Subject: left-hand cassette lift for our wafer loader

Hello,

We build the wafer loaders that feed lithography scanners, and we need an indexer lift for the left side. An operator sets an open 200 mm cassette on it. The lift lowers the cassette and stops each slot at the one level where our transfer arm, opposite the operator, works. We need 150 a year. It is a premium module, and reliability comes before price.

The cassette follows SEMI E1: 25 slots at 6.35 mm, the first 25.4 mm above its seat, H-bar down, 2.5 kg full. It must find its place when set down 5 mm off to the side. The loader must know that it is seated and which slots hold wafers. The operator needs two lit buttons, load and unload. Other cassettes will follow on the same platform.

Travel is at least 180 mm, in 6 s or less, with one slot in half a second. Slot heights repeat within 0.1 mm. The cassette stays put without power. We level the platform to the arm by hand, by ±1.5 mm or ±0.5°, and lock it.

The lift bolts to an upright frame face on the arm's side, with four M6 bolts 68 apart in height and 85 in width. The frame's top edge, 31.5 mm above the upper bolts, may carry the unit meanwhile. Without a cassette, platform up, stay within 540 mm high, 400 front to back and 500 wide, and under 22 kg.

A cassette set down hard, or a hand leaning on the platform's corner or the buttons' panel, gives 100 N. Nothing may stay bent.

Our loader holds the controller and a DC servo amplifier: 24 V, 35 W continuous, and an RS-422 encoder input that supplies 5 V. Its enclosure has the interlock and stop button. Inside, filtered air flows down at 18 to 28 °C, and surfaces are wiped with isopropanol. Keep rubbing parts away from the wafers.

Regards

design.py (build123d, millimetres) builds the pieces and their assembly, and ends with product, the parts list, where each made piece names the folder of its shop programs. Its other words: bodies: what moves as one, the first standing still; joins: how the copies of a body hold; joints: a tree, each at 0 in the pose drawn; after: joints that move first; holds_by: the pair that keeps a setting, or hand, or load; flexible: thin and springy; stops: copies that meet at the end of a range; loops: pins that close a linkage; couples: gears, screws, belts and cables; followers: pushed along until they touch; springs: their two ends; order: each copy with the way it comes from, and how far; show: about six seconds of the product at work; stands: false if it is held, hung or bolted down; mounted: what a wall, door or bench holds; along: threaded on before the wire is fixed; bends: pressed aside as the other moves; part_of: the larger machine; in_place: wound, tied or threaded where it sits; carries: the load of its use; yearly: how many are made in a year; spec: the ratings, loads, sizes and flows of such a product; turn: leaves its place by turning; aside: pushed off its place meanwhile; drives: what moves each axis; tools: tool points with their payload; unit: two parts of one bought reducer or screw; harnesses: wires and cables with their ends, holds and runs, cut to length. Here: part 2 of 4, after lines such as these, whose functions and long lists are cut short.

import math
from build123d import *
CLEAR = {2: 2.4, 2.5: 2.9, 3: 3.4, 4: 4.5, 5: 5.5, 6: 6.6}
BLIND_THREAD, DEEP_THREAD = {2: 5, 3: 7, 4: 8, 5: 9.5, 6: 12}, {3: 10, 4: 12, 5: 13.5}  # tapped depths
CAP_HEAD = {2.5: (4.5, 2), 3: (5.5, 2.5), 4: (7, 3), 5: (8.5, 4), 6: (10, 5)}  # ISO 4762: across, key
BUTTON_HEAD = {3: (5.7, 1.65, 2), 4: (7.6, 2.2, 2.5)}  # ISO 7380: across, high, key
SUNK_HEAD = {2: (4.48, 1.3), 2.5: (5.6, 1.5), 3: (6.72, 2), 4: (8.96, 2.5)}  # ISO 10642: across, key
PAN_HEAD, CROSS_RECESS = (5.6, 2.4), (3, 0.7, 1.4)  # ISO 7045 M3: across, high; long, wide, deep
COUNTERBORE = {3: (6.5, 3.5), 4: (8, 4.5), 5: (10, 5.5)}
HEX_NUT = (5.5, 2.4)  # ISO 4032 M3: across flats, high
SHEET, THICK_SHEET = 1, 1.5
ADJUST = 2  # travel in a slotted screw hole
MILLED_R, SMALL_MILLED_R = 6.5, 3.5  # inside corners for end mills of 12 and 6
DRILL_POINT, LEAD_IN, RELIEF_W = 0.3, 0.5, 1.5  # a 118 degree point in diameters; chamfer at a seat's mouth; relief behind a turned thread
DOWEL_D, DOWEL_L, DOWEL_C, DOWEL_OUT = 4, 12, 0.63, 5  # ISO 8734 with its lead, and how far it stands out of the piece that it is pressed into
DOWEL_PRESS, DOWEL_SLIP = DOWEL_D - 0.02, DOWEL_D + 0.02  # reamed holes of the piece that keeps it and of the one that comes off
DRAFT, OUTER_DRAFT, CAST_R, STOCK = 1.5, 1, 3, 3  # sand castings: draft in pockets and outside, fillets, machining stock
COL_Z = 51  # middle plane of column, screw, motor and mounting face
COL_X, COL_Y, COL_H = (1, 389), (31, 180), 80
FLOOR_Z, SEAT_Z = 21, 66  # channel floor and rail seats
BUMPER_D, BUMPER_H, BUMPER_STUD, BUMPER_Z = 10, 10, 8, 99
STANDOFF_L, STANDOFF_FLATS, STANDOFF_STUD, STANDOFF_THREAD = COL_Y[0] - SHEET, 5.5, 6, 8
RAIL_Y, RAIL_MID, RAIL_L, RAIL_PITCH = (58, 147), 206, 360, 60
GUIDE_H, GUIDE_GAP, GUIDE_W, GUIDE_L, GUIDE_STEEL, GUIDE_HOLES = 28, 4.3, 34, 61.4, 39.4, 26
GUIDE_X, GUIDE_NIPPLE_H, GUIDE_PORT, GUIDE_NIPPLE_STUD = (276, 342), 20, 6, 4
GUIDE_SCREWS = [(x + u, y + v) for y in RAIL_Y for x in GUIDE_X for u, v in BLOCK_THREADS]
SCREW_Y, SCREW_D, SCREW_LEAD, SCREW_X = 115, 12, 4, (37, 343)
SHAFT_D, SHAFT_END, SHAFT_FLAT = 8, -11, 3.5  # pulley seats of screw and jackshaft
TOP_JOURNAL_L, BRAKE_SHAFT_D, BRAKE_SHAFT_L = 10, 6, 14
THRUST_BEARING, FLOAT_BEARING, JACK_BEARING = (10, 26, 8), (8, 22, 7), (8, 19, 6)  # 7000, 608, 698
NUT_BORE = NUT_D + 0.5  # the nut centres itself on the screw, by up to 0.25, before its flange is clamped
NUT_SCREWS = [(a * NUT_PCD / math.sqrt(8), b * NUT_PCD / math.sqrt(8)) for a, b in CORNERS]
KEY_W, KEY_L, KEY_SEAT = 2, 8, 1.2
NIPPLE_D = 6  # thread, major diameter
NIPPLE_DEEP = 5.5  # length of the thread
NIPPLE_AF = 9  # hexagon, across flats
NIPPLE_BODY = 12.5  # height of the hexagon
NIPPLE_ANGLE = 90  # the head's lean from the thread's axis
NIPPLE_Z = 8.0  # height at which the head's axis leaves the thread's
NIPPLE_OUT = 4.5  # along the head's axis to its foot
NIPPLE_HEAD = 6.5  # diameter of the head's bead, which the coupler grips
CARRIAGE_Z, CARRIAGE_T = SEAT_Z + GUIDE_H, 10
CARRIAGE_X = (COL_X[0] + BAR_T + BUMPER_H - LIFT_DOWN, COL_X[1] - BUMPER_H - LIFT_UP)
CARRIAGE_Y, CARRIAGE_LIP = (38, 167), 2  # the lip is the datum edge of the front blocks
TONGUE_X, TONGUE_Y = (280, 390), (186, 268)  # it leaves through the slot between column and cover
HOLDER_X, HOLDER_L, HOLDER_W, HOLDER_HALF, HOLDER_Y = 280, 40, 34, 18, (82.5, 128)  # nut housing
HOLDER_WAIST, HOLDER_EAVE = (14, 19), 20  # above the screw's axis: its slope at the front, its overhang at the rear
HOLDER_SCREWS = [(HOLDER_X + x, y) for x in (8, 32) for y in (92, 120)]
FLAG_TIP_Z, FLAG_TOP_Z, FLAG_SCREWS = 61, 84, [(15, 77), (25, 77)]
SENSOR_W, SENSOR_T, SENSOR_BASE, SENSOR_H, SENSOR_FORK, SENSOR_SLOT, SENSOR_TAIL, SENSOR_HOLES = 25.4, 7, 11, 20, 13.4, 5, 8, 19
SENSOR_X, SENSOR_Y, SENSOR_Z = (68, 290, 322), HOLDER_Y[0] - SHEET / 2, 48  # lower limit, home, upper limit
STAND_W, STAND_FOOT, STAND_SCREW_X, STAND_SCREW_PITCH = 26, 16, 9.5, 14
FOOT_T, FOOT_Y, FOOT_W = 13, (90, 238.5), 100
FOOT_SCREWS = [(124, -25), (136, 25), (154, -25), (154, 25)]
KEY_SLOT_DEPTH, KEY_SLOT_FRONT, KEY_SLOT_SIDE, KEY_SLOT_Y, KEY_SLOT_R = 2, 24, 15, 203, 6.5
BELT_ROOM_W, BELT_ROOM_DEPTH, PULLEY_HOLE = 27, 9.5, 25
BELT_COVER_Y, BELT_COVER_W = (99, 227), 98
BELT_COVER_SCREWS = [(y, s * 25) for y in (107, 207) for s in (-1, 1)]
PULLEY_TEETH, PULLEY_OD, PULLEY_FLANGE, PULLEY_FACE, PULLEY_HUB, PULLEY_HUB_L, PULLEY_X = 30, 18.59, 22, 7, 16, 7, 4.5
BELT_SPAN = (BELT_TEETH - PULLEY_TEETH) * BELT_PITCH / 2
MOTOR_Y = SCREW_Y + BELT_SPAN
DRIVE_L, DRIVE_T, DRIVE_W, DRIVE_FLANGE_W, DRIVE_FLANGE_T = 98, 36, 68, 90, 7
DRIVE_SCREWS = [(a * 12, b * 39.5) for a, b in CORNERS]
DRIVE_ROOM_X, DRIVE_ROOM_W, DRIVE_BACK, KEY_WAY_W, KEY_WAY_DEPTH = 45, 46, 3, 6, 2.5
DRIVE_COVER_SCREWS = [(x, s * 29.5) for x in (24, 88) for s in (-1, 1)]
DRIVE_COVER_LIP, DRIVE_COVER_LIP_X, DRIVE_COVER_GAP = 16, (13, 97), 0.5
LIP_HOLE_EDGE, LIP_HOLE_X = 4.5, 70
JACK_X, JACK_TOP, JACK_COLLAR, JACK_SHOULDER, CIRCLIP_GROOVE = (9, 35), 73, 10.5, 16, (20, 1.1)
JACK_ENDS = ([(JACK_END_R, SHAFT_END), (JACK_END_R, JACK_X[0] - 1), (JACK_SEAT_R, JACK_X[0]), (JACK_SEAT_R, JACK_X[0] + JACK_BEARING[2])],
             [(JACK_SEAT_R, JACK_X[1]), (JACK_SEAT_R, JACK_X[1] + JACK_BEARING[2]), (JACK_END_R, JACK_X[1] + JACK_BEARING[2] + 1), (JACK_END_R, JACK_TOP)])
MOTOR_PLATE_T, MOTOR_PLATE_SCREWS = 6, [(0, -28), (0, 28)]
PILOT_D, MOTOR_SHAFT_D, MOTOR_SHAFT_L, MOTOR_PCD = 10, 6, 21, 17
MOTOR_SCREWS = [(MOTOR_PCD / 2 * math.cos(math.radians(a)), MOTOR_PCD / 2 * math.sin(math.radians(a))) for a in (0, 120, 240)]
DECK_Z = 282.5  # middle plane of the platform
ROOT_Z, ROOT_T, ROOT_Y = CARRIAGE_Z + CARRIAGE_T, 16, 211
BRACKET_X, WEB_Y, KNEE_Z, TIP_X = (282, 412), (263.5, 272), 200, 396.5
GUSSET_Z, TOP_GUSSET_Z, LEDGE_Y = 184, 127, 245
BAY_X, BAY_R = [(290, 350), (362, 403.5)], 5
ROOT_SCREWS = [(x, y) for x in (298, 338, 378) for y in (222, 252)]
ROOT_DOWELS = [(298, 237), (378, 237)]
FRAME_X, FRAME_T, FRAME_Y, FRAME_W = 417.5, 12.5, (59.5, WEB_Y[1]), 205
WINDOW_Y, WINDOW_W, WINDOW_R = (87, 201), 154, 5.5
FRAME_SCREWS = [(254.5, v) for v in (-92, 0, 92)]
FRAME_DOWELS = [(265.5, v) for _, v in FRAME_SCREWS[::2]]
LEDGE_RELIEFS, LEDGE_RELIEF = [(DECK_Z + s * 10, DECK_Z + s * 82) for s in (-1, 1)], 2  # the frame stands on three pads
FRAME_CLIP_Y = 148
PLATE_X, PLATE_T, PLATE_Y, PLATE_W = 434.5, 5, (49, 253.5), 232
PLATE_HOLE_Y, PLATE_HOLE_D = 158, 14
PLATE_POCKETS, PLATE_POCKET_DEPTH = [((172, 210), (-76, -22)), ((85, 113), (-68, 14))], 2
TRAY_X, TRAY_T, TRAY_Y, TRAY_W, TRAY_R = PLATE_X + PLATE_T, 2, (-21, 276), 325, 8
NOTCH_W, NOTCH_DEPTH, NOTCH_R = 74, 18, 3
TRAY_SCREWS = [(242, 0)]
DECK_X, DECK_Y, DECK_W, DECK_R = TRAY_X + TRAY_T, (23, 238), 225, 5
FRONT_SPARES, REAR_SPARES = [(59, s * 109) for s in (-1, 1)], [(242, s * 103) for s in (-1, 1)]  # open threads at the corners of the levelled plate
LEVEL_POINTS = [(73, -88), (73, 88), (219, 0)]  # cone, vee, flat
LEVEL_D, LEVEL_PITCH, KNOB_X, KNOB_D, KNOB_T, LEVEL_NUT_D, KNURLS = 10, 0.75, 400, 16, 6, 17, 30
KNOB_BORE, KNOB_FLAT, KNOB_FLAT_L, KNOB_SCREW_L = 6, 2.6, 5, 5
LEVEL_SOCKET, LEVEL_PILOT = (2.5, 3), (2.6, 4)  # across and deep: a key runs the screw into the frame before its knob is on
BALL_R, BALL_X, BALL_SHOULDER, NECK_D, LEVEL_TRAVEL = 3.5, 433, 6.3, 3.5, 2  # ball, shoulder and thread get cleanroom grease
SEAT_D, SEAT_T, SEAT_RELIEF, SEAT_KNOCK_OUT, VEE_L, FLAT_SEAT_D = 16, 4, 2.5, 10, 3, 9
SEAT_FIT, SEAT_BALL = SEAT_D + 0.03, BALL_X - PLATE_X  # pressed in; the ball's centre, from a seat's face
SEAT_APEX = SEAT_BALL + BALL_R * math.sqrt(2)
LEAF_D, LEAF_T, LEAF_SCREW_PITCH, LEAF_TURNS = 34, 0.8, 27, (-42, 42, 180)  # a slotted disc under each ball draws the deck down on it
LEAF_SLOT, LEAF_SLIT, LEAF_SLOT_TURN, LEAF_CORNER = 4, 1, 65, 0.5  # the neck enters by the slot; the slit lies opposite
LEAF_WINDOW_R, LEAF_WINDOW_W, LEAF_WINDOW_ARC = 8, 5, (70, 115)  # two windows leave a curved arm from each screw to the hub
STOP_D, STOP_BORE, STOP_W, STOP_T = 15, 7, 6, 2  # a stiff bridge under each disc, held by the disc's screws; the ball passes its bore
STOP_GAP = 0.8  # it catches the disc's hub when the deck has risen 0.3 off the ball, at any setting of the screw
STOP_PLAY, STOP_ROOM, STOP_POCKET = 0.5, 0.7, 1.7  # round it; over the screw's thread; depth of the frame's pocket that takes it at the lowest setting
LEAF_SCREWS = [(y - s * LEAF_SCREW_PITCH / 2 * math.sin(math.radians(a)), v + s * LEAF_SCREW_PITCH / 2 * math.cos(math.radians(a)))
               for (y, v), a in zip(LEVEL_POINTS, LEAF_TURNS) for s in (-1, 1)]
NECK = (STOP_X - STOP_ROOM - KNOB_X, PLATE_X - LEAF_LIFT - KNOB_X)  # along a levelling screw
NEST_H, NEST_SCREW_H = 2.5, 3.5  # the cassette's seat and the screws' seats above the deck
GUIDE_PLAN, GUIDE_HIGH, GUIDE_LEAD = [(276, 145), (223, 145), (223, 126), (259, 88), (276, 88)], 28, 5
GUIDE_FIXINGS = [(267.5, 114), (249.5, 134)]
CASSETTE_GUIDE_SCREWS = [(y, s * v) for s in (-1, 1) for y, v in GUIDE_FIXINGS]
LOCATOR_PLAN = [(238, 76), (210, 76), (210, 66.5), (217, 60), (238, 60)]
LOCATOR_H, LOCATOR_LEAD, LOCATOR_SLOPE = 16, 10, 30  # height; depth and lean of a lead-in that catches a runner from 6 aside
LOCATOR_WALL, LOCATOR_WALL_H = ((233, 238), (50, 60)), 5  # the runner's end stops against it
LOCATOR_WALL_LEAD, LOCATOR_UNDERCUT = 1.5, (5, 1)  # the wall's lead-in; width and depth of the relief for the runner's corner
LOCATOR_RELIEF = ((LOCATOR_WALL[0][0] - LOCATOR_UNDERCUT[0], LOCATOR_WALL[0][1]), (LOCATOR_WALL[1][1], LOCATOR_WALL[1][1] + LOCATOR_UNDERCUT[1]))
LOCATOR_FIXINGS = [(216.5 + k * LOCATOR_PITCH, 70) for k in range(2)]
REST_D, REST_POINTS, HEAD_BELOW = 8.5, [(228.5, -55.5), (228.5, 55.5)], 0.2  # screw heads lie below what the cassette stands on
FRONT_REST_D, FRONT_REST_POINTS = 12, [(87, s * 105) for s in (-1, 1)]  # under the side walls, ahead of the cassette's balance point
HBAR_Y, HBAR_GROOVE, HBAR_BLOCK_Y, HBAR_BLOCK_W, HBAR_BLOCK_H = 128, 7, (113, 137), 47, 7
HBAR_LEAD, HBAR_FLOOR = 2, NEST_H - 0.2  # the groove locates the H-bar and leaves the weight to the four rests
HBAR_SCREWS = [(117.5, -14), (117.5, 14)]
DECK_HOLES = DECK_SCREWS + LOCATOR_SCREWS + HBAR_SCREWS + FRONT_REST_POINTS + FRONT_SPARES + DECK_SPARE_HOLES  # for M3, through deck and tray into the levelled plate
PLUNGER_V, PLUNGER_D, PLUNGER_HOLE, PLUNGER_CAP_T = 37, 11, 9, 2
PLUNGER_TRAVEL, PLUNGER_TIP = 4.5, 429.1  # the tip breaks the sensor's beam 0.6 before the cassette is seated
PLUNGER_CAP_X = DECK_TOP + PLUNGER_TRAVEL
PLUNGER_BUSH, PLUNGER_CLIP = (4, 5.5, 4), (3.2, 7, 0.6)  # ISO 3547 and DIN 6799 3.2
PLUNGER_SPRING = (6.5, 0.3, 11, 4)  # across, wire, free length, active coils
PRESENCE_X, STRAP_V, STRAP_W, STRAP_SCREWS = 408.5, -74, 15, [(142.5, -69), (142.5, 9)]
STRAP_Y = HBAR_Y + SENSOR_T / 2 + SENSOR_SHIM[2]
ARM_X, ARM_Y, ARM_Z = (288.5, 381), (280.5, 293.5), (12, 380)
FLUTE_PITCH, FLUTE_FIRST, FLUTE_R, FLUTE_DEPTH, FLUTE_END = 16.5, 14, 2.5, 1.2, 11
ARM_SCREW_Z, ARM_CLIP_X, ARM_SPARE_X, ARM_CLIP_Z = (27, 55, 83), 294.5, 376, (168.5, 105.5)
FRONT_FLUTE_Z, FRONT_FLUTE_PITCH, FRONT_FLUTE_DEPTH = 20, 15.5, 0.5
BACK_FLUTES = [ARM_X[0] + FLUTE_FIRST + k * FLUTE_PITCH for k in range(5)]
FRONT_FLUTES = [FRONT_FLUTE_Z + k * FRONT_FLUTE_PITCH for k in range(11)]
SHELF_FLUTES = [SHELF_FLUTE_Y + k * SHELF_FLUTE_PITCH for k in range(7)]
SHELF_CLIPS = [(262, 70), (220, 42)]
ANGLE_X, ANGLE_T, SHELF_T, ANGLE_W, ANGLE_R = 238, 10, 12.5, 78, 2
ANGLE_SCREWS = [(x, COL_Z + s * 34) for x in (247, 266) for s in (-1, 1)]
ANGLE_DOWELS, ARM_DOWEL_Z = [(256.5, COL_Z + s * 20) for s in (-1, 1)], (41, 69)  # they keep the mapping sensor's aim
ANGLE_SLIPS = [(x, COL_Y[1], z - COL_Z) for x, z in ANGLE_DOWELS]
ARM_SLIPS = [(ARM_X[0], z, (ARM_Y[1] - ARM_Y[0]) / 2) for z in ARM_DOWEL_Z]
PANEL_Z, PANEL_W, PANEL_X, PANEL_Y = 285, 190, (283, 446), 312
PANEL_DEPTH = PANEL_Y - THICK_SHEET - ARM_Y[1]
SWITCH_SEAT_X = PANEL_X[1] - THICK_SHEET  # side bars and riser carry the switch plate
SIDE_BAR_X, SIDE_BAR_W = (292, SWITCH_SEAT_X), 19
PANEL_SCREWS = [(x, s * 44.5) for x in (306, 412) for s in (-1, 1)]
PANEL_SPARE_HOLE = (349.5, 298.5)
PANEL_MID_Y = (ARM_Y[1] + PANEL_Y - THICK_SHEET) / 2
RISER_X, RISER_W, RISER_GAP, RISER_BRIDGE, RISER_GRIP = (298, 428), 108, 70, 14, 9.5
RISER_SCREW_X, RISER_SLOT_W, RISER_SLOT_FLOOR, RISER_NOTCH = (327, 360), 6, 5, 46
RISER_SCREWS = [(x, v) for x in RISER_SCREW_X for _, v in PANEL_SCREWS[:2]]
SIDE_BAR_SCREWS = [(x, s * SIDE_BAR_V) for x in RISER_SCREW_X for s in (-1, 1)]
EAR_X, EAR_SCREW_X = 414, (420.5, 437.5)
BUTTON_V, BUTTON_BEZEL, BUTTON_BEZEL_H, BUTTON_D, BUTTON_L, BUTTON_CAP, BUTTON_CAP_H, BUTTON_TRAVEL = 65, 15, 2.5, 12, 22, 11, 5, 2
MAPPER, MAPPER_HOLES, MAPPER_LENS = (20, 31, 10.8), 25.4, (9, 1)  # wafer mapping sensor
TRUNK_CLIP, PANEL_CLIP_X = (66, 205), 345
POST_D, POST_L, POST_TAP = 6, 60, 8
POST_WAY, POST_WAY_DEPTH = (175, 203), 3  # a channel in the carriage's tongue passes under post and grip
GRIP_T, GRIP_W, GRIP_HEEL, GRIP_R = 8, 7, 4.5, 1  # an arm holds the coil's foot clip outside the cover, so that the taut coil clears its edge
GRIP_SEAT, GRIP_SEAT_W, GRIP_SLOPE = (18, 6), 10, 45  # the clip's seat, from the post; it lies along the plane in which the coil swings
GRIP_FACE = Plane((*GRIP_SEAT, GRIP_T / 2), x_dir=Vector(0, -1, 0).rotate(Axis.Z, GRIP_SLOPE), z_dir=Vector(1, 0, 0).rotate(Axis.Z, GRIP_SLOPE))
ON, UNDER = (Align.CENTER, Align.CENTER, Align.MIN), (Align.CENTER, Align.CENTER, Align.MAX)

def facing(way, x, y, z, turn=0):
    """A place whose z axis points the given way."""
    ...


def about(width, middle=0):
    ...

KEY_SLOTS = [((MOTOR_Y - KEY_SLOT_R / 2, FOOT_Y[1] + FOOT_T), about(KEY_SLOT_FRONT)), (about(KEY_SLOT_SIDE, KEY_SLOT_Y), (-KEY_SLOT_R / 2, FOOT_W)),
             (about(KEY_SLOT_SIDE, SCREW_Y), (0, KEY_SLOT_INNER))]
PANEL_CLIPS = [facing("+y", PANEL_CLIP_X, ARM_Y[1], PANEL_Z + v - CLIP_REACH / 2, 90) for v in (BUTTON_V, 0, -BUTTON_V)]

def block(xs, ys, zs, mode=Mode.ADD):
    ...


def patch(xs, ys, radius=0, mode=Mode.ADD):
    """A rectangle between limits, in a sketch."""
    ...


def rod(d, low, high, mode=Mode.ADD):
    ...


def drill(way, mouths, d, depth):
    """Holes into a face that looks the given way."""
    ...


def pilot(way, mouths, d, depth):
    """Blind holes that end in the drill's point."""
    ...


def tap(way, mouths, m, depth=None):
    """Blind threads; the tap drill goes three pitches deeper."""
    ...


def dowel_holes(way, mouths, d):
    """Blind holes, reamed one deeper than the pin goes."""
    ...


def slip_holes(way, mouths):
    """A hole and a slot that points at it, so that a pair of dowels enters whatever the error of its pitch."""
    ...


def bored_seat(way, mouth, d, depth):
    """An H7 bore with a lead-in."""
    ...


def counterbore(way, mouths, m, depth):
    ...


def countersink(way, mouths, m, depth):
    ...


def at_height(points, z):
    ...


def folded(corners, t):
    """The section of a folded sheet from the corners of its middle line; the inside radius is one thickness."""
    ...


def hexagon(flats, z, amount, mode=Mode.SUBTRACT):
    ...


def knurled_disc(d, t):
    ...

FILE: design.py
def make_nut_housing():
    top, side, front, half = CARRIAGE_Z - COL_Z, HOLDER_Y[0] - SCREW_Y, HOLDER_Y[1] - SCREW_Y, HOLDER_W / 2
    with BuildPart() as housing:
        with BuildSketch() as section:  # its head reaches over the sensors and stands back from the front blocks
            Polygon((-half, -HOLDER_HALF), (half, -HOLDER_HALF), (half, HOLDER_WAIST[0]), (front, HOLDER_WAIST[1]), (front, top), (side, top),
                    (side, HOLDER_EAVE), (-half, HOLDER_EAVE), align=None)
            fillet([section.vertices().sort_by_distance(corner)[0] for corner in ((front, HOLDER_WAIST[1], 0), (-half, HOLDER_EAVE, 0))], MILLED_R)
        extrude(amount=HOLDER_L)
        rod(NUT_BORE, 0, HOLDER_L, Mode.SUBTRACT)
        tap("-z", at_height(NUT_SCREWS, 0), 4, DEEP_THREAD[4])
        tap("+y", [(y - SCREW_Y, top, x - HOLDER_X) for x, y in HOLDER_SCREWS], 5, DEEP_THREAD[5])
        tap("-x", [(side, z - COL_Z, x) for x, z in FLAG_SCREWS], 3)
    return housing.part


def make_sensor_flag():
    with BuildPart() as flag:
        with BuildSketch():
            patch((0, HOLDER_L), (FLAG_TIP_Z, FLAG_TOP_Z), 1)
            with Locations(*FLAG_SCREWS):
                Circle(CLEAR[3] / 2, mode=Mode.SUBTRACT)
        extrude(amount=SHEET)
    return flag.part


def make_sensor_stand():
    half, holes = THICK_SHEET / 2, SENSOR_Z - FLOOR_Z + SENSOR_BASE / 2
    with BuildPart() as stand:
        with BuildSketch(Plane.XZ):
            add(folded([(STAND_FOOT, half), (half, half), (half, holes + SENSOR_BASE / 2)], THICK_SHEET))
        extrude(amount=STAND_W / 2, both=True)
        with BuildSketch():  # slots set the trip point
            with Locations(*[(STAND_SCREW_X, y) for y in about(STAND_SCREW_PITCH)]):
                SlotCenterToCenter(ADJUST, CLEAR[3])
        extrude(amount=THICK_SHEET, mode=Mode.SUBTRACT)
        drill("-x", [(0, y, holes) for y in about(SENSOR_HOLES)], CLEAR[3], THICK_SHEET)
    return stand.part


def make_carriage_plate():
    with BuildPart() as plate:
        with BuildSketch() as outline:
            patch(CARRIAGE_X, CARRIAGE_Y)
            patch((TONGUE_X[0], CARRIAGE_X[1]), (CARRIAGE_Y[1], TONGUE_Y[0]))
            patch(TONGUE_X, TONGUE_Y)
            for corner in ((TONGUE_X[0], CARRIAGE_Y[1], 0), (CARRIAGE_X[1], TONGUE_Y[0], 0)):
                fillet(outline.vertices().sort_by_distance(corner)[0], MILLED_R)
        extrude(amount=CARRIAGE_T)
        block(CARRIAGE_X, (RAIL_Y[1] + GUIDE_W / 2, CARRIAGE_Y[1]), (-CARRIAGE_LIP, 0))
        block(TONGUE_X, POST_WAY, (CARRIAGE_T - POST_WAY_DEPTH, CARRIAGE_T), Mode.SUBTRACT)
        drill("+z", at_height(ROOT_DOWELS, CARRIAGE_T), DOWEL_PRESS, CARRIAGE_T)
        counterbore("+z", at_height(GUIDE_SCREWS, CARRIAGE_T), 4, CARRIAGE_T)
        counterbore("+z", at_height(HOLDER_SCREWS, CARRIAGE_T), 5, CARRIAGE_T)
        counterbore("-z", at_height(ROOT_SCREWS, 0), 5, CARRIAGE_T)
    return plate.part


def cantilever_casting():
    """Parted at the web's back, with stock on root, ledge and tip."""
    near, far = about(FRAME_W, DECK_Z)
    root, tip, ledge = ROOT_Z - STOCK, far + STOCK, FRAME_X + STOCK
    with BuildPart() as casting:
        with BuildSketch(Plane.YZ.offset(BRACKET_X[0])) as web:  # root wall, gussets and web
            Polygon((ROOT_Y, root), (WEB_Y[1], root), (WEB_Y[1], tip), (WEB_Y[0], tip), (WEB_Y[0], GUSSET_Z), (ROOT_Y, ROOT_Z + ROOT_T), align=None)
            fillet(web.vertices().sort_by_distance((WEB_Y[0], GUSSET_Z, 0))[0], 2 * BAY_R)
        extrude(amount=ledge - BRACKET_X[0])
        with BuildSketch(Plane.YZ.offset(TIP_X)) as rib:  # top gusset and the ledge under the frame
            Polygon((ROOT_Y, root), (WEB_Y[1], root), (WEB_Y[1], tip), (LEDGE_Y, tip), (LEDGE_Y, near), (ROOT_Y, TOP_GUSSET_Z), align=None)
            fillet([rib.vertices().sort_by_distance(corner)[0] for corner in ((LEDGE_Y, near, 0), (ROOT_Y, TOP_GUSSET_Z, 0))], BAY_R)
        extrude(amount=ledge - TIP_X)
        with BuildSketch(Plane.XZ.offset(-WEB_Y[1])) as plan:
            Polygon((BRACKET_X[0], root), (BRACKET_X[1], root), (BRACKET_X[1], near), (ledge, near), (ledge, tip),
                    (TIP_X + STOCK * (TIP_X - BRACKET_X[0]) / (far - KNEE_Z), tip), (BRACKET_X[0], KNEE_Z), align=None)
            fillet(plan.vertices(), CAST_R)
        extrude(amount=WEB_Y[1] - ROOT_Y, taper=OUTER_DRAFT, mode=Mode.INTERSECT)
        for xs in BAY_X:
            with BuildPart(mode=Mode.SUBTRACT) as bay:
                with BuildSketch(Plane.XZ.offset(-WEB_Y[0])):
                    patch(xs, (ROOT_Z + ROOT_T, tip + ROOT_T), BAY_R + 1)
                extrude(amount=WEB_Y[1] - ROOT_Y, taper=-DRAFT)
                fillet(bay.faces().sort_by(Axis.Y)[-1].edges(), BAY_R)
    return casting.part


def make_cantilever_bracket():
    with BuildPart() as bracket:
        add(cantilever_casting())
        block((0, FRAME_X), (0, 2 * WEB_Y[1]), (ROOT_Z, DECK_Z + FRAME_W / 2), Mode.INTERSECT)
        for zs in LEDGE_RELIEFS:
            block((FRAME_X - LEDGE_RELIEF, FRAME_X), (ROOT_Y, WEB_Y[1]), zs, Mode.SUBTRACT)
        tap("-z", at_height(ROOT_SCREWS, ROOT_Z), 5)
        slip_holes("-z", at_height(ROOT_DOWELS, ROOT_Z))
        drill("+x", [(FRAME_X, y, DECK_Z + v) for y, v in FRAME_SCREWS], 5, FRAME_X - TIP_X)
        dowel_holes("+x", [(FRAME_X, y, DECK_Z + v) for y, v in FRAME_DOWELS], DOWEL_PRESS)
    return bracket.part


# ---------------------------------------------------------------- foot and drive

def make_foot_plate():
    with BuildPart() as plate:
        block(FOOT_Y, about(FOOT_W), (0, FOOT_T))
        with BuildSketch():
            with Locations((SCREW_Y + BELT_SPAN / 2, 0)):
                SlotCenterToCenter(BELT_SPAN, BELT_ROOM_W)
        extrude(amount=BELT_ROOM_DEPTH, mode=Mode.SUBTRACT)
        with BuildSketch(Plane.XY.offset(FOOT_T)):  # a key reaches the pulleys' set screws through these slots
            for xs, ys in KEY_SLOTS:
                patch(xs, ys, KEY_SLOT_R)
        extrude(amount=-KEY_SLOT_DEPTH, mode=Mode.SUBTRACT)
        drill("+z", [(SCREW_Y, 0, FOOT_T), (MOTOR_Y, 0, FOOT_T)], PULLEY_HOLE, FOOT_T)
        counterbore("-z", at_height(FOOT_SCREWS, 0), 5, FOOT_T)
        drill("+z", [(MOTOR_Y + u, v, FOOT_T) for u, v in DRIVE_SCREWS], 4, FOOT_T)
        tap("-z", at_height(BELT_COVER_SCREWS, 0), 3)
    return plate.part


def make_belt_cover():
    with BuildPart() as cover:
        with BuildSketch():
            patch(BELT_COVER_Y, about(BELT_COVER_W), 2)
            with Locations(*BELT_COVER_SCREWS):
                Circle(CLEAR[3] / 2, mode=Mode.SUBTRACT)
        extrude(amount=THICK_SHEET)
    return cover.part


def make_drive_housing():
    first, last = JACK_X[0] - COL_X[0], JACK_X[1] + JACK_BEARING[2] - COL_X[0]
    with BuildPart() as housing:
        Box(DRIVE_T, DRIVE_W, DRIVE_L, align=ON)
        Box(DRIVE_T, DRIVE_FLANGE_W, DRIVE_FLANGE_T, align=ON)
        with BuildSketch(Plane.YZ.offset(DRIVE_T / 2)):  # room for the coupling
            patch(about(DRIVE_ROOM_W), (DRIVE_ROOM_X, 2 * DRIVE_L), MILLED_R)
        extrude(amount=DRIVE_BACK - DRIVE_T, mode=Mode.SUBTRACT)
        bored_seat("-z", (0, 0, 0), JACK_BEARING[1], last)
        rod(JACK_SHOULDER, last, DRIVE_ROOM_X, Mode.SUBTRACT)
        rod(CIRCLIP_GROOVE[0], first - CIRCLIP_GROOVE[1], first, Mode.SUBTRACT)  # DIN 472 19 x 1
        block((0, DRIVE_T), about(KEY_WAY_W), (0, KEY_WAY_DEPTH), Mode.SUBTRACT)  # ways for the pulley's set screws
        block(about(KEY_WAY_W), (0, DRIVE_FLANGE_W), (0, KEY_WAY_DEPTH), Mode.SUBTRACT)
        with BuildSketch():  # slots tension the belt
            with Locations(*DRIVE_SCREWS):
                SlotCenterToCenter(ADJUST, CLEAR[4])
        extrude(amount=DRIVE_FLANGE_T, mode=Mode.SUBTRACT)
        tap("+z", at_height(MOTOR_PLATE_SCREWS, DRIVE_L), 4)
        tap("-y", [(TRUNK_CLIP[1] - MOTOR_Y, -DRIVE_W / 2, TRUNK_CLIP[0] - COL_X[0])], 3)
        tap("+x", [(DRIVE_T / 2, v, x) for x, v in DRIVE_COVER_SCREWS], 3)
    return housing.part


def make_drive_cover():
    face, side = DRIVE_T / 2 + SHEET / 2, DRIVE_W / 2 + 1.5 * SHEET
    lip = DRIVE_T / 2 + SHEET - DRIVE_COVER_LIP
    with BuildPart() as cover:
        block(about(SHEET, face), about(DRIVE_W), (DRIVE_COVER_GAP, DRIVE_L + MOTOR_PLATE_T))
        with BuildSketch(Plane.XY.offset(DRIVE_COVER_LIP_X[0])):
            add(folded([(lip, -side), (face, -side), (face, side), (lip, side)], SHEET))
        extrude(amount=DRIVE_COVER_LIP_X[1] - DRIVE_COVER_LIP_X[0])
        drill("+x", [(DRIVE_T / 2 + SHEET, v, x) for x, v in DRIVE_COVER_SCREWS], CLEAR[3], SHEET)
        drill("+y", [(lip + LIP_HOLE_EDGE, DRIVE_W, LIP_HOLE_X)], CLEAR[3], 2 * DRIVE_W)
    return cover.part


def make_motor_plate():
    with BuildPart() as plate:
        Box(DRIVE_T, DRIVE_W, MOTOR_PLATE_T, align=ON)
        bored_seat("+z", (0, 0, MOTOR_PLATE_T), PILOT_D, MOTOR_PLATE_T)
        drill("+z", at_height(MOTOR_SCREWS, MOTOR_PLATE_T), CLEAR[2.5], MOTOR_PLATE_T)
        countersink("+z", at_height(MOTOR_PLATE_SCREWS, MOTOR_PLATE_T), 4, MOTOR_PLATE_T)
    return plate.part


def pulley_flats(z):
    """Two flats for a pulley's set screws, on the shaft end that lies at z."""
    span = (z, z + PULLEY_X - SHAFT_END)
    block((SHAFT_FLAT, SHAFT_D), about(SHAFT_D), span, Mode.SUBTRACT)
    block(about(SHAFT_D), (SHAFT_FLAT, SHAFT_D), span, Mode.SUBTRACT)


def make_jackshaft():
    lower, upper = JACK_ENDS
    with BuildPart() as shaft:
        with BuildSketch(Plane.XZ):
            Polygon((0, SHAFT_END), *lower, (JACK_COLLAR / 2, lower[-1][1]), (JACK_COLLAR / 2, upper[0][1]), *upper, (0, JACK_TOP), align=None)
        revolve(axis=Axis.Z)
        rims = shaft.edges().filter_by(GeomType.CIRCLE).sort_by(Axis.Z)
        chamfer([rims[0], rims[-1]], 0.4)
        pulley_flats(SHAFT_END)
    return shaft.part


# ---------------------------------------------------------------- platform

def stop_plan(play):
    """The outline of a hold-down stop, with play all round."""
    with BuildSketch() as plan:
        SlotCenterToCenter(LEAF_SCREW_PITCH, STOP_W + 2 * play, rotation=90)
        with Locations(Rot(0, 0, 90)):
            Circle(STOP_D / 2 + play)
        fillet(plan.vertices().sort_by_distance((0, 0, 0))[:4], SMALL_MILLED_R - play)
    return plan.sketch


def make_platform_frame():
    pocket = stop_plan(STOP_PLAY)
    with BuildPart() as frame:
        with BuildSketch():
            patch(FRAME_Y, about(FRAME_W))
            patch(WINDOW_Y, about(WINDOW_W), WINDOW_R, Mode.SUBTRACT)
        extrude(amount=FRAME_T)
        counterbore("+z", at_height(FRAME_SCREWS, FRAME_T), 5, FRAME_T)
        slip_holes("-z", at_height(FRAME_DOWELS, 0))
        drill("+z", at_height(LEVEL_POINTS, FRAME_T), LEVEL_D, FRAME_T)
        with BuildSketch(Plane.XY.offset(FRAME_T)):  # room for the hold-down stops and their screw heads
            with Locations(*[Pos(point) * Rot(0, 0, turn) for point, turn in zip(LEVEL_POINTS, LEAF_TURNS)]):
                add(pocket)
        extrude(amount=-STOP_POCKET, mode=Mode.SUBTRACT)
        drill("+z", at_height(LEAF_SCREWS, FRAME_T), *COUNTERBORE[3])
        for way, v in zip(("-y", "+y"), about(FRAME_W)):  # for the cord's clip, left or right hand
            tap(way, [(FRAME_CLIP_Y, v, FRAME_T / 2)], 3)
    return frame.part


def make_levelling_screw():
    with BuildPart() as screw:
        with Locations((0, 0, BALL_X - KNOB_X)):
            Sphere(BALL_R)
        with Locations((0, 0, NECK[1])):  # the shoulder, with a chamfered rim
            Cone(BALL_SHOULDER / 2, BALL_SHOULDER / 2 + BALL_R, BALL_R, align=ON, mode=Mode.INTERSECT)
        rod(NECK_D, *NECK)
        rod(LEVEL_D, KNOB_T, NECK[0])
        chamfer(screw.edges().filter_by(GeomType.CIRCLE).group_by(SortBy.RADIUS)[-1], LEAD_IN)
        rod(KNOB_BORE - 0.02, 0, KNOB_T)
        chamfer(screw.edges().group_by(Axis.Z)[0], LEAD_IN)
        for root in (KNOB_T, NECK[0]):
            fillet(screw.edges().filter_by(GeomType.CIRCLE).sort_by_distance((0, 0, root))[0], LEAD_IN)
        block((KNOB_FLAT, KNOB_BORE), about(KNOB_BORE), (0, KNOB_FLAT_L), Mode.SUBTRACT)
        pilot("-z", [(0, 0, 0)], *LEVEL_PILOT)
        hexagon(LEVEL_SOCKET[0], 0, LEVEL_SOCKET[1])
    return screw.part


def make_levelling_knob():
    with BuildPart() as knob:
        add(knurled_disc(KNOB_D, KNOB_T))
        bored_seat("+z", (0, 0, KNOB_T), KNOB_BORE, KNOB_T)
        drill("+x", [(KNOB_D / 2, 0, KNOB_T / 2)], 3, KNOB_D / 2)
    return knob.part


def make_levelling_lock_nut():
    with BuildPart() as nut:
        add(knurled_disc(LEVEL_NUT_D, KNOB_T))
        rod(LEVEL_D, 0, KNOB_T, Mode.SUBTRACT)
    return nut.part


def seat_blank():
    """A hard button for a levelling screw's ball, pressed flush into the levelled plate."""
    with BuildPart() as blank:
        rod(SEAT_FIT, 0, SEAT_T)
        chamfer(blank.edges().group_by(Axis.Z)[-1], LEAD_IN)
    return blank.part


def make_cone_seat():
    with BuildPart() as seat:
        add(seat_blank())
        Cone(SEAT_APEX, 1, SEAT_APEX - 1, align=ON, mode=Mode.SUBTRACT)
        rod(SEAT_RELIEF, 0, SEAT_T, Mode.SUBTRACT)
    return seat.part


def make_vee_seat():
    with BuildPart() as seat:
        add(seat_blank())
        with BuildSketch():  # the groove points at the cone
            SlotCenterToCenter(VEE_L, 2 * SEAT_APEX, rotation=90)
        extrude(amount=SEAT_APEX - 1, taper=45, mode=Mode.SUBTRACT)
        with BuildSketch():
            SlotCenterToCenter(VEE_L, SEAT_RELIEF, rotation=90)
        extrude(amount=SEAT_T, mode=Mode.SUBTRACT)
    return seat.part


def make_flat_seat():
    with BuildPart() as seat:
        add(seat_blank())
        rod(FLAT_SEAT_D, 0, SEAT_BALL + BALL_R, Mode.SUBTRACT)
        fillet(seat.edges().sort_by_distance((0, 0, SEAT_BALL + BALL_R)).filter_by(GeomType.CIRCLE)[0], LEAD_IN)
    return seat.part

def make_levelled_plate():
    with BuildPart() as plate:
        with BuildSketch():
            patch(PLATE_Y, about(PLATE_W), 1)
        extrude(amount=PLATE_T)
        with BuildSketch():
            for ys, vs in PLATE_POCKETS:
                patch(ys, vs, SMALL_MILLED_R)
        extrude(amount=PLATE_POCKET_DEPTH, mode=Mode.SUBTRACT)
        for mouth in at_height(LEVEL_POINTS, 0):
            bored_seat("-z", mouth, SEAT_D, SEAT_T)
        drill("-z", at_height(LEVEL_POINTS, 0), SEAT_KNOCK_OUT, PLATE_T)
        drill("-z", [(PLATE_HOLE_Y, 0, 0)], PLATE_HOLE_D, PLATE_T)
        drill("-z", [(HBAR_Y, PLUNGER_V, 0)], PLUNGER_BUSH[1], PLATE_T)
        drill("-z", at_height(REST_POINTS, 0), 2.5, PLATE_T)
        drill("-z", at_height(LEAF_SCREWS + TRAY_SCREWS + DECK_HOLES + REAR_SPARES + STRAP_SCREWS, 0), 3, PLATE_T)
    return plate.part


def make_hold_down_spring():
    with BuildLine() as window:
        CenterArc((0, 0), LEAF_WINDOW_R, *LEAF_WINDOW_ARC)
    with BuildPart() as leaf:
        with BuildSketch() as outline:
            with Locations(Rot(0, 0, LEAF_SLOT_TURN)):
                Circle(LEAF_D / 2)
                SlotCenterPoint((LEAF_D / 2, 0), (0, 0), LEAF_SLOT, mode=Mode.SUBTRACT)
                patch((-LEAF_D, -LEAF_WINDOW_R), about(LEAF_SLIT), mode=Mode.SUBTRACT)
            fillet(outline.vertices().sort_by_distance((0, 0, 0))[-4:], LEAF_CORNER)
            with PolarLocations(0, 2):
                SlotArc(window.edge(), LEAF_WINDOW_W, mode=Mode.SUBTRACT)
            with GridLocations(0, LEAF_SCREW_PITCH, 1, 2):
                Circle(CLEAR[3] / 2, mode=Mode.SUBTRACT)
        extrude(amount=LEAF_T)
    return leaf.part


def make_hold_down_stop():
    plan, top = stop_plan(0), STOP_T + STOP_GAP
    with BuildPart() as stop:
        extrude(plan, amount=top)
        block(about(LEAF_D), about(LEAF_SCREW_PITCH - STOP_W), (STOP_T, top), Mode.SUBTRACT)  # a pad stays under each screw
        drill("+z", [(0, 0, STOP_T)], STOP_BORE, STOP_T)
        drill("+z", [(0, v, top) for v in about(LEAF_SCREW_PITCH)], CLEAR[3], top)
    return stop.part


def make_tray():
    with BuildPart() as tray:
        with BuildSketch() as outline:
            patch(TRAY_Y, about(TRAY_W), TRAY_R)
            patch(about(2 * NOTCH_DEPTH, TRAY_Y[0]), about(NOTCH_W), NOTCH_R, Mode.SUBTRACT)
            fillet(outline.vertices().group_by(Axis.X)[0].sort_by(Axis.Y)[1:3], NOTCH_R / 2)
            with Locations(*TRAY_SCREWS, *DECK_HOLES, *REAR_SPARES):
                Circle(CLEAR[3] / 2, mode=Mode.SUBTRACT)
            with Locations((HBAR_Y, PLUNGER_V)):
                Circle(PLUNGER_HOLE / 2, mode=Mode.SUBTRACT)
            with Locations(*REST_POINTS):
                Circle(CLEAR[2.5] / 2, mode=Mode.SUBTRACT)
        extrude(amount=TRAY_T)
        countersink("-z", at_height(CASSETTE_GUIDE_SCREWS, 0), 3, TRAY_T)
    return tray.part


def make_deck_plate():
    with BuildPart() as deck:
        with BuildSketch():
            patch(DECK_Y, about(DECK_W), DECK_R)
            with Locations(*DECK_HOLES):
                Circle(CLEAR[3] / 2, mode=Mode.SUBTRACT)
            with Locations((HBAR_Y, PLUNGER_V)):
                Circle(PLUNGER_HOLE / 2, mode=Mode.SUBTRACT)
            with Locations(*REST_POINTS):
                Circle(CLEAR[2.5] / 2, mode=Mode.SUBTRACT)
        extrude(amount=THICK_SHEET)
    return deck.part


def make_outer_cassette_guide():
    with BuildPart() as guide:
        with BuildSketch():
            Polygon(*GUIDE_PLAN, align=None)
        extrude(amount=GUIDE_HIGH)
        chamfer(guide.edges().group_by(Axis.Z)[-1].sort_by(Axis.Y)[:2], GUIDE_LEAD)  # lead-in for the cassette
        tap("-z", at_height(GUIDE_FIXINGS, 0), 3, DEEP_THREAD[3])
    return guide.part


def make_inner_cassette_guide():
    with BuildPart() as guide:
        add(make_outer_cassette_guide())
        mirror(about=Plane.XZ, mode=Mode.REPLACE)
    return guide.part


def make_outer_locator():
    (stop, end), (tip, _) = LOCATOR_WALL
    with BuildPart() as locator:
        with BuildSketch():
            Polygon(*LOCATOR_PLAN, align=None)
        extrude(amount=LOCATOR_H)
        flank = locator.faces().sort_by(Axis.Y)[0]
        chamfer(flank.edges().sort_by(Axis.Z)[-1], LOCATOR_LEAD, angle=LOCATOR_SLOPE, reference=flank)
        block(*LOCATOR_RELIEF, (0, LOCATOR_H), Mode.SUBTRACT)
        with BuildSketch(Plane.XZ.offset(-tip)):  # end wall
            Polygon((stop, 0), (end, 0), (end, LOCATOR_WALL_H), (stop + LOCATOR_WALL_LEAD, LOCATOR_WALL_H), (stop, LOCATOR_WALL_H - LOCATOR_WALL_LEAD), align=None)
        extrude(amount=tip - LOCATOR_RELIEF[1][1])
        drill("+z", at_height(LOCATOR_FIXINGS, LOCATOR_H), CLEAR[3], LOCATOR_H)
        drill("+z", at_height(LOCATOR_FIXINGS, LOCATOR_H), COUNTERBORE[3][0], LOCATOR_H - NEST_SCREW_H)
    return locator.part


def make_inner_locator():
    with BuildPart() as locator:
        add(make_outer_locator())
        mirror(about=Plane.XZ, mode=Mode.REPLACE)
    return locator.part


def make_crossbar_block():
    with BuildPart() as bar:
        block(HBAR_BLOCK_Y, about(HBAR_BLOCK_W), (0, HBAR_BLOCK_H))
        block(about(HBAR_GROOVE, HBAR_Y), about(HBAR_BLOCK_W), (HBAR_FLOOR, HBAR_BLOCK_H), Mode.SUBTRACT)
        chamfer(bar.edges().filter_by(Axis.Y).group_by(Axis.Z)[-1].sort_by(Axis.X)[1:3], HBAR_LEAD)
        drill("+z", at_height(HBAR_SCREWS, HBAR_BLOCK_H), CLEAR[3], HBAR_BLOCK_H)
        drill("+z", at_height(HBAR_SCREWS, HBAR_BLOCK_H), COUNTERBORE[3][0], HBAR_BLOCK_H - NEST_SCREW_H)
    return bar.part


def nest_button(d, high, m, lead):
    """A button under the cassette, held by a sunk screw."""
    with BuildPart() as button:
        rod(d, 0, high)
        chamfer(button.edges().group_by(Axis.Z)[-1], lead)
        with Locations((0, 0, high)):
            CounterSinkHole(CLEAR[m] / 2, SUNK_HEAD[m][0] / 2 + HEAD_BELOW, high, 90)
    return button.part


def make_runner_rest():
    return nest_button(REST_D, NEST_H, 2.5, LEAD_IN)


def make_front_rest():
    return nest_button(FRONT_REST_D, NEST_H, 3, LEAD_IN)


def make_plunger_cap():
    return nest_button(PLUNGER_D, PLUNGER_CAP_T, 2, LEAD_IN)


def make_presence_plunger():
    length, groove = PLUNGER_CAP_X - PLUNGER_TIP, PLATE_X - PLUNGER_TIP
    root, _, clip = PLUNGER_CLIP
    with BuildPart() as plunger:
        rod(PLUNGER_BUSH[0] - 0.04, 0, length)
        chamfer(plunger.edges().group_by(Axis.Z)[0], LEAD_IN)
        rod(PLUNGER_D, groove - clip - 0.05, groove, Mode.SUBTRACT)
        rod(root, groove - clip - 0.05, groove)
        tap("+z", [(0, 0, length)], 2)
    return plunger.part


def make_plunger_spring():
    outside, wire, *_ = PLUNGER_SPRING
    return make_ring(outside - 2 * wire, outside, PLUNGER_CAP_X - TRAY_X)


def make_sensor_strap():
    half, drop = THICK_SHEET / 2, PRESENCE_X - PLATE_X
    with BuildPart() as strap:
        with BuildSketch(Plane.XZ.offset(-PLUNGER_V)):
            add(folded([(STRAP_Y + STRAP_W, -half), (STRAP_Y + half, -half), (STRAP_Y + half, drop)], THICK_SHEET))
        extrude(amount=STAND_W / 2, both=True)
        block((STRAP_Y + 3 * THICK_SHEET, STRAP_Y + STRAP_W), (STRAP_V, PLUNGER_V), (-THICK_SHEET, 0))
        drill("+z", at_height(STRAP_SCREWS, 0), CLEAR[3], THICK_SHEET)
        with BuildSketch(Plane.YZ.offset(STRAP_Y)):  # slots set the trip point
            with Locations(*[(v, drop + SENSOR_BASE / 2) for v in about(SENSOR_HOLES, PLUNGER_V)]):
                SlotCenterToCenter(ADJUST, CLEAR[3], rotation=90)
        extrude(amount=THICK_SHEET, mode=Mode.SUBTRACT)
    return strap.part


# ---------------------------------------------------------------- fixed arm and panel

def make_arm_angle():
    shelf, face = ARM_X[0] - SHELF_T, COL_Y[1] + ANGLE_T
    with BuildPart() as angle:
        with BuildSketch() as section:
            patch((ANGLE_X, ARM_X[0]), (COL_Y[1], face))
            patch((shelf, ARM_X[0]), (face, ARM_Y[1]))
            fillet(section.vertices().sort_by_distance((shelf, face, 0))[0], ANGLE_R)
            with Locations(*[(ARM_X[0] + FLUTE_R - FRONT_FLUTE_DEPTH, y) for y in SHELF_FLUTES]):  # shallow flutes across the shelf's top
                Circle(FLUTE_R, mode=Mode.SUBTRACT)
        extrude(amount=ANGLE_W / 2, both=True)
        drill("+y", [(x, face, z - COL_Z) for x, z in ANGLE_SCREWS], CLEAR[4], ANGLE_T)
        slip_holes("-y", ANGLE_SLIPS)
        dowel_holes("+x", [(ARM_X[0], sum(ARM_Y) / 2, z - COL_Z) for z in ARM_DOWEL_Z], DOWEL_PRESS)
        counterbore("-x", [(shelf, sum(ARM_Y) / 2, z - COL_Z) for z in ARM_SCREW_Z], 5, SHELF_T)
        tap("-x", [(shelf, y, z - COL_Z) for y, z in SHELF_CLIPS], 3)
    return angle.part


def make_panel_arm():
    t = ARM_Y[1] - ARM_Y[0]
    with BuildPart() as flute:  # the way of a ball mill
        with BuildSketch():
            SlotCenterPoint((0, sum(ARM_Z) / 2), (0, ARM_Z[1] - FLUTE_END), 2 * FLUTE_R)
            split(bisect_by=Plane.YZ)
        revolve(axis=Axis.Y)
    with BuildPart() as arm:  # its own z runs from the panel's side toward the platform
        block(ARM_X, ARM_Z, (0, t))
        with Locations(*[(x, 0, t + FLUTE_R - FLUTE_DEPTH) for x in BACK_FLUTES]):  # shallow flutes along the back
            add(flute.part, mode=Mode.SUBTRACT)
        with BuildSketch(Plane.YZ):  # and across the front, beside the panel
            with Locations(*[(z, FRONT_FLUTE_DEPTH - FLUTE_R) for z in FRONT_FLUTES]):
                Circle(FLUTE_R)
        extrude(amount=ARM_X[1], mode=Mode.SUBTRACT)
        for way, x in zip(("-x", "+x"), ARM_X):  # both edges are tapped alike
            tap(way, [(x, z, t / 2) for z in ARM_SCREW_Z], 5, DEEP_THREAD[5])
        slip_holes("-x", ARM_SLIPS)
        tap("-z", [(x, z, 0) for x in (ARM_CLIP_X, ARM_SPARE_X) for z in ARM_CLIP_Z], 3)
        tap("-z", [(clip.position.X, clip.position.Z, 0) for clip in PANEL_CLIPS], 3)
        tap("-z", [(x, PANEL_Z + v, 0) for x, v in RISER_SCREWS + SIDE_BAR_SCREWS], 4)
    return arm.part


def make_panel_riser():
    with BuildPart() as riser:
        with BuildSketch():
            patch((RISER_X[0], SWITCH_SEAT_X), about(RISER_W))
            patch((RISER_X[1], SWITCH_SEAT_X + RISER_NOTCH), about(RISER_NOTCH), MILLED_R, Mode.SUBTRACT)  # for the mapping sensor
            patch((PANEL_X[0], RISER_X[1] - RISER_BRIDGE), about(RISER_GAP), MILLED_R, Mode.SUBTRACT)
        extrude(amount=PANEL_DEPTH)
        drill("+z", at_height(RISER_SCREWS, PANEL_DEPTH), CLEAR[4], PANEL_DEPTH)
        drill("+z", at_height(RISER_SCREWS, PANEL_DEPTH), COUNTERBORE[4][0], PANEL_DEPTH - RISER_GRIP)
        tap("+z", at_height(PANEL_SCREWS, PANEL_DEPTH), 3)
        tap("+x", [(RISER_X[1], v, PANEL_DEPTH / 2) for v in about(MAPPER_HOLES)], 3)
        block((RISER_X[1] - RISER_BRIDGE, RISER_X[1]), about(RISER_SLOT_W), (RISER_SLOT_FLOOR, PANEL_DEPTH), Mode.SUBTRACT)  # the sensor's cable is laid in here
    return riser.part


def make_panel_side_bar():
    screws = [(x, 0, PANEL_DEPTH) for x in RISER_SCREW_X]
    sides = [(x, PANEL_MID_Y) for x in EAR_SCREW_X] + [PANEL_SPARE_HOLE]
    with BuildPart() as bar:
        block(SIDE_BAR_X, about(SIDE_BAR_W), (0, PANEL_DEPTH))
        chamfer(bar.edges().filter_by(Axis.Z).group_by(Axis.X)[-1], THICK_SHEET)  # clears the switch plate's bend
        drill("+z", screws, CLEAR[4], PANEL_DEPTH)
        drill("+z", screws, COUNTERBORE[4][0], PANEL_DEPTH - RISER_GRIP)
        drill("+y", [(x, SIDE_BAR_W / 2, y - ARM_Y[1]) for x, y in sides], 3, SIDE_BAR_W)
    return bar.part


def make_panel_cover():
    with BuildPart() as cover:
        with BuildSketch():
            patch(PANEL_X, about(PANEL_W), 1)
            with Locations(*PANEL_SCREWS):
                Circle(CLEAR[3] / 2, mode=Mode.SUBTRACT)
        extrude(amount=THICK_SHEET)
    return cover.part


def make_switch_plate():
    half, side, ear = THICK_SHEET / 2, (PANEL_W - THICK_SHEET) / 2, EAR_X - PANEL_X[1]
    with BuildPart() as plate:
        with BuildSketch(Plane.YZ):
            add(folded([(-side, ear), (-side, -half), (side, -half), (side, ear)], THICK_SHEET))
        extrude(amount=PANEL_MID_Y - ARM_Y[1] - 0.25, both=True)
        drill("+z", [(0, s * BUTTON_V, 0) for s in (-1, 1)], BUTTON_D + 0.2, THICK_SHEET)
        drill("+y", [(0, PANEL_W / 2, x - PANEL_X[1]) for x in EAR_SCREW_X], CLEAR[3], PANEL_W)
    return plate.part


def make_cord_post():
    with BuildPart() as post:
        rod(POST_D, 0, POST_L)
        chamfer(post.edges().filter_by(GeomType.CIRCLE), 0.3)
        tap("-z", [(0, 0, 0)], 3, POST_TAP)
        tap("+z", [(0, 0, POST_L)], 3, POST_TAP)
    return post.part


def make_cord_grip():
    half, up = GRIP_W / 2, GRIP_FACE.z_dir
    inner, outer = (Vector(GRIP_SEAT) + GRIP_FACE.x_dir * u for u in about(GRIP_SEAT_W))
    elbow, knee = inner - up * (inner.Y - half) / up.Y, outer - up * (outer.Y + half) / up.Y
    with BuildPart() as grip:
        with BuildSketch() as outline:  # it reaches out under the cover's edge and turns up beside it
            Polygon((-GRIP_HEEL, -half), knee, outer, inner, elbow, (-GRIP_HEEL, half), align=None)
            fillet(outline.vertices().sort_by_distance(elbow)[1:], GRIP_R)
            fillet(outline.vertices().sort_by_distance(elbow)[0], SMALL_MILLED_R)
            Circle(CLEAR[3] / 2, mode=Mode.SUBTRACT)
        extrude(amount=GRIP_T)
        with Locations(GRIP_FACE):  # tapped through, for the clip's screw
            Hole(3 / 2)
    return grip.part


# ---------------------------------------------------------------- bought: fasteners

def shank(m, length):
    with Locations((0, 0, -length)):
        Cone(0.38 * m, m / 2, 0.12 * m, align=ON)
    rod(m, 0.12 * m - length, 0)


def make_cap_screw(m, length):
    head, key = CAP_HEAD[m]
    with BuildPart() as screw:
        rod(head, 0, m)
        chamfer(screw.edges().group_by(Axis.Z)[-1], 0.1 * m)
        shank(m, length)
        hexagon(key, m, -0.55 * m)
    return screw.part


def make_button_screw(m, length):
    head, high, key = BUTTON_HEAD[m]
    with BuildPart() as screw:
        rod(head, 0, high)
        fillet(screw.edges().group_by(Axis.Z)[-1], 0.85 * high)
        shank(m, length)
        hexagon(key, high, -0.6 * high)
    return screw.part


def make_sunk_screw(m, length):
    head, key = SUNK_HEAD[m]
    with BuildPart() as screw:
        Cone(m / 2, head / 2, (head - m) / 2, align=UNDER)
        shank(m, length)
        hexagon(key, 0, -0.4 * m)
    return screw.part


def make_pan_screw(length):
    head, high = PAN_HEAD
    with BuildPart() as screw:
        rod(head, 0, high)
        fillet(screw.edges().group_by(Axis.Z)[-1], high / 2)
        shank(3, length)
        with Locations(*[facing("+z", 0, 0, high, turn) for turn in (0, 90)]):
            Box(*CROSS_RECESS, align=UNDER, mode=Mode.SUBTRACT)
    return screw.part


def make_set_screw(m, length):
    with BuildPart() as screw:  # ISO 4026
        shank(m, length)
        hexagon(m / 2, 0, -2)
    return screw.part


def make_hex_nut():
    flats, high = HEX_NUT
    with BuildPart() as nut:
        rod(1.2 * flats, 0, high)
        chamfer(nut.edges().filter_by(GeomType.CIRCLE), 0.11 * flats)
        hexagon(flats, 0, high, Mode.INTERSECT)
        rod(3, 0, high, Mode.SUBTRACT)
    return nut.part


def make_ring(bore, outside, high):
    """Washers, and coil springs at their fitted length."""
    with BuildPart() as ring:
        rod(outside, 0, high)
        rod(bore, 0, high, Mode.SUBTRACT)
    return ring.part


def make_lock_washer(bore, outside, t):
    with BuildPart() as washer:
        add(make_ring(bore, outside, t))
        with Locations(Pos(outside / 2, 0, t / 2) * Rot(25, 0, 0)):  # the slanted split
            Box(outside, t / 2, 3 * t, mode=Mode.SUBTRACT)
    return washer.part


def make_circlip(bore, outside, t, gap):
    with BuildPart() as clip:
        add(make_ring(bore, outside, t))
        block((0, outside), about(gap), (0, t), Mode.SUBTRACT)
    return clip.part


def make_dowel_pin():
    with BuildPart() as pin:
        with Locations((0, 0, DOWEL_C)):
            Cylinder(DOWEL_D / 2, DOWEL_L - DOWEL_C, align=(Align.CENTER, Align.CENTER, Align.MIN))
        fillet(pin.edges().sort_by(Axis.Z)[-1], 0.08 * DOWEL_D)  # the end that is struck
        Cone(DOWEL_D / 2 - DOWEL_C * math.tan(math.radians(15)), DOWEL_D / 2, DOWEL_C, align=(Align.CENTER, Align.CENTER, Align.MIN))  # the lead
    return pin.part


def make_block_nipple():
    with BuildPart() as nipple:
        shank(4, GUIDE_NIPPLE_STUD)
        hexagon(6, 0, 2, Mode.ADD)
        with BuildSketch(Plane.XZ):  # the bead that a grease gun grips
            Polygon((0, 2), (1.8, 2), (1.5, 2.8), (1.5, 3.6), (2, 4.4), (2, 5), (1, 6.6), (0, 6.6), align=None)
        revolve(axis=Axis.Z)
    return nipple.part


def make_nut_nipple():
    lean = math.radians(NIPPLE_ANGLE)
    along = (math.sin(lean), 0, math.cos(lean))
    with BuildPart() as nipple:
        Cylinder(NIPPLE_D / 2, NIPPLE_DEEP, align=(Align.CENTER, Align.CENTER, Align.MAX))
        chamfer(nipple.edges().group_by(Axis.Z)[0], 0.6)
        with BuildSketch():
            RegularPolygon(NIPPLE_AF / 2, 6, major_radius=False, rotation=30)  # a flat faces +x
        extrude(amount=NIPPLE_BODY)
        with BuildSketch(Plane(origin=(0, 0, NIPPLE_Z), x_dir=(along[2], 0, -along[0]), z_dir=(0, -1, 0))):  # half the head
            f = NIPPLE_OUT
            Polygon((0, 0), (3, 0), (3, f), (2.45, f + 1.4), (2.45, f + 2.8), (NIPPLE_HEAD / 2, f + 3.8), (NIPPLE_HEAD / 2, f + 4.9), (1.6, f + 7.5), (0, f + 7.5), align=None)
        revolve(axis=Axis((0, 0, NIPPLE_Z), along))
        with Locations(Plane(origin=(0, 0, NIPPLE_Z), x_dir=(along[2], 0, -along[0]), z_dir=along).offset(NIPPLE_OUT + 7.5)):
            Cylinder(1, 1, mode=Mode.SUBTRACT)
            with Locations((0, 0, -0.9)):
                Sphere(0.9)  # the ball that closes it
        with Locations((0, 0, -NIPPLE_DEEP)):
            Cylinder(1.25, NIPPLE_DEEP + NIPPLE_Z, align=(Align.CENTER, Align.CENTER, Align.MIN), mode=Mode.SUBTRACT)
    return nipple.part


def make_standoff():
    with BuildPart() as standoff:
        shank(3, STANDOFF_STUD)
        hexagon(STANDOFF_FLATS, 0, STANDOFF_L, Mode.ADD)
        drill("+z", [(0, 0, STANDOFF_L)], 3, STANDOFF_THREAD)
    return standoff.part


def make_bumper():
    with BuildPart() as bumper:
        rod(BUMPER_D, 0, BUMPER_H)
        fillet(bumper.edges().group_by(Axis.Z)[-1], 1)
        shank(4, BUMPER_STUD)
    return bumper.part


def make_key():
    with BuildPart() as key:
        with BuildSketch(Plane.YZ.offset(BRAKE_SHAFT_D / 2 - KEY_SEAT)):
            with Locations((0, KEY_L / 2)):
                SlotOverall(KEY_L, KEY_W, rotation=90)
        extrude(amount=KEY_W)
    return key.part
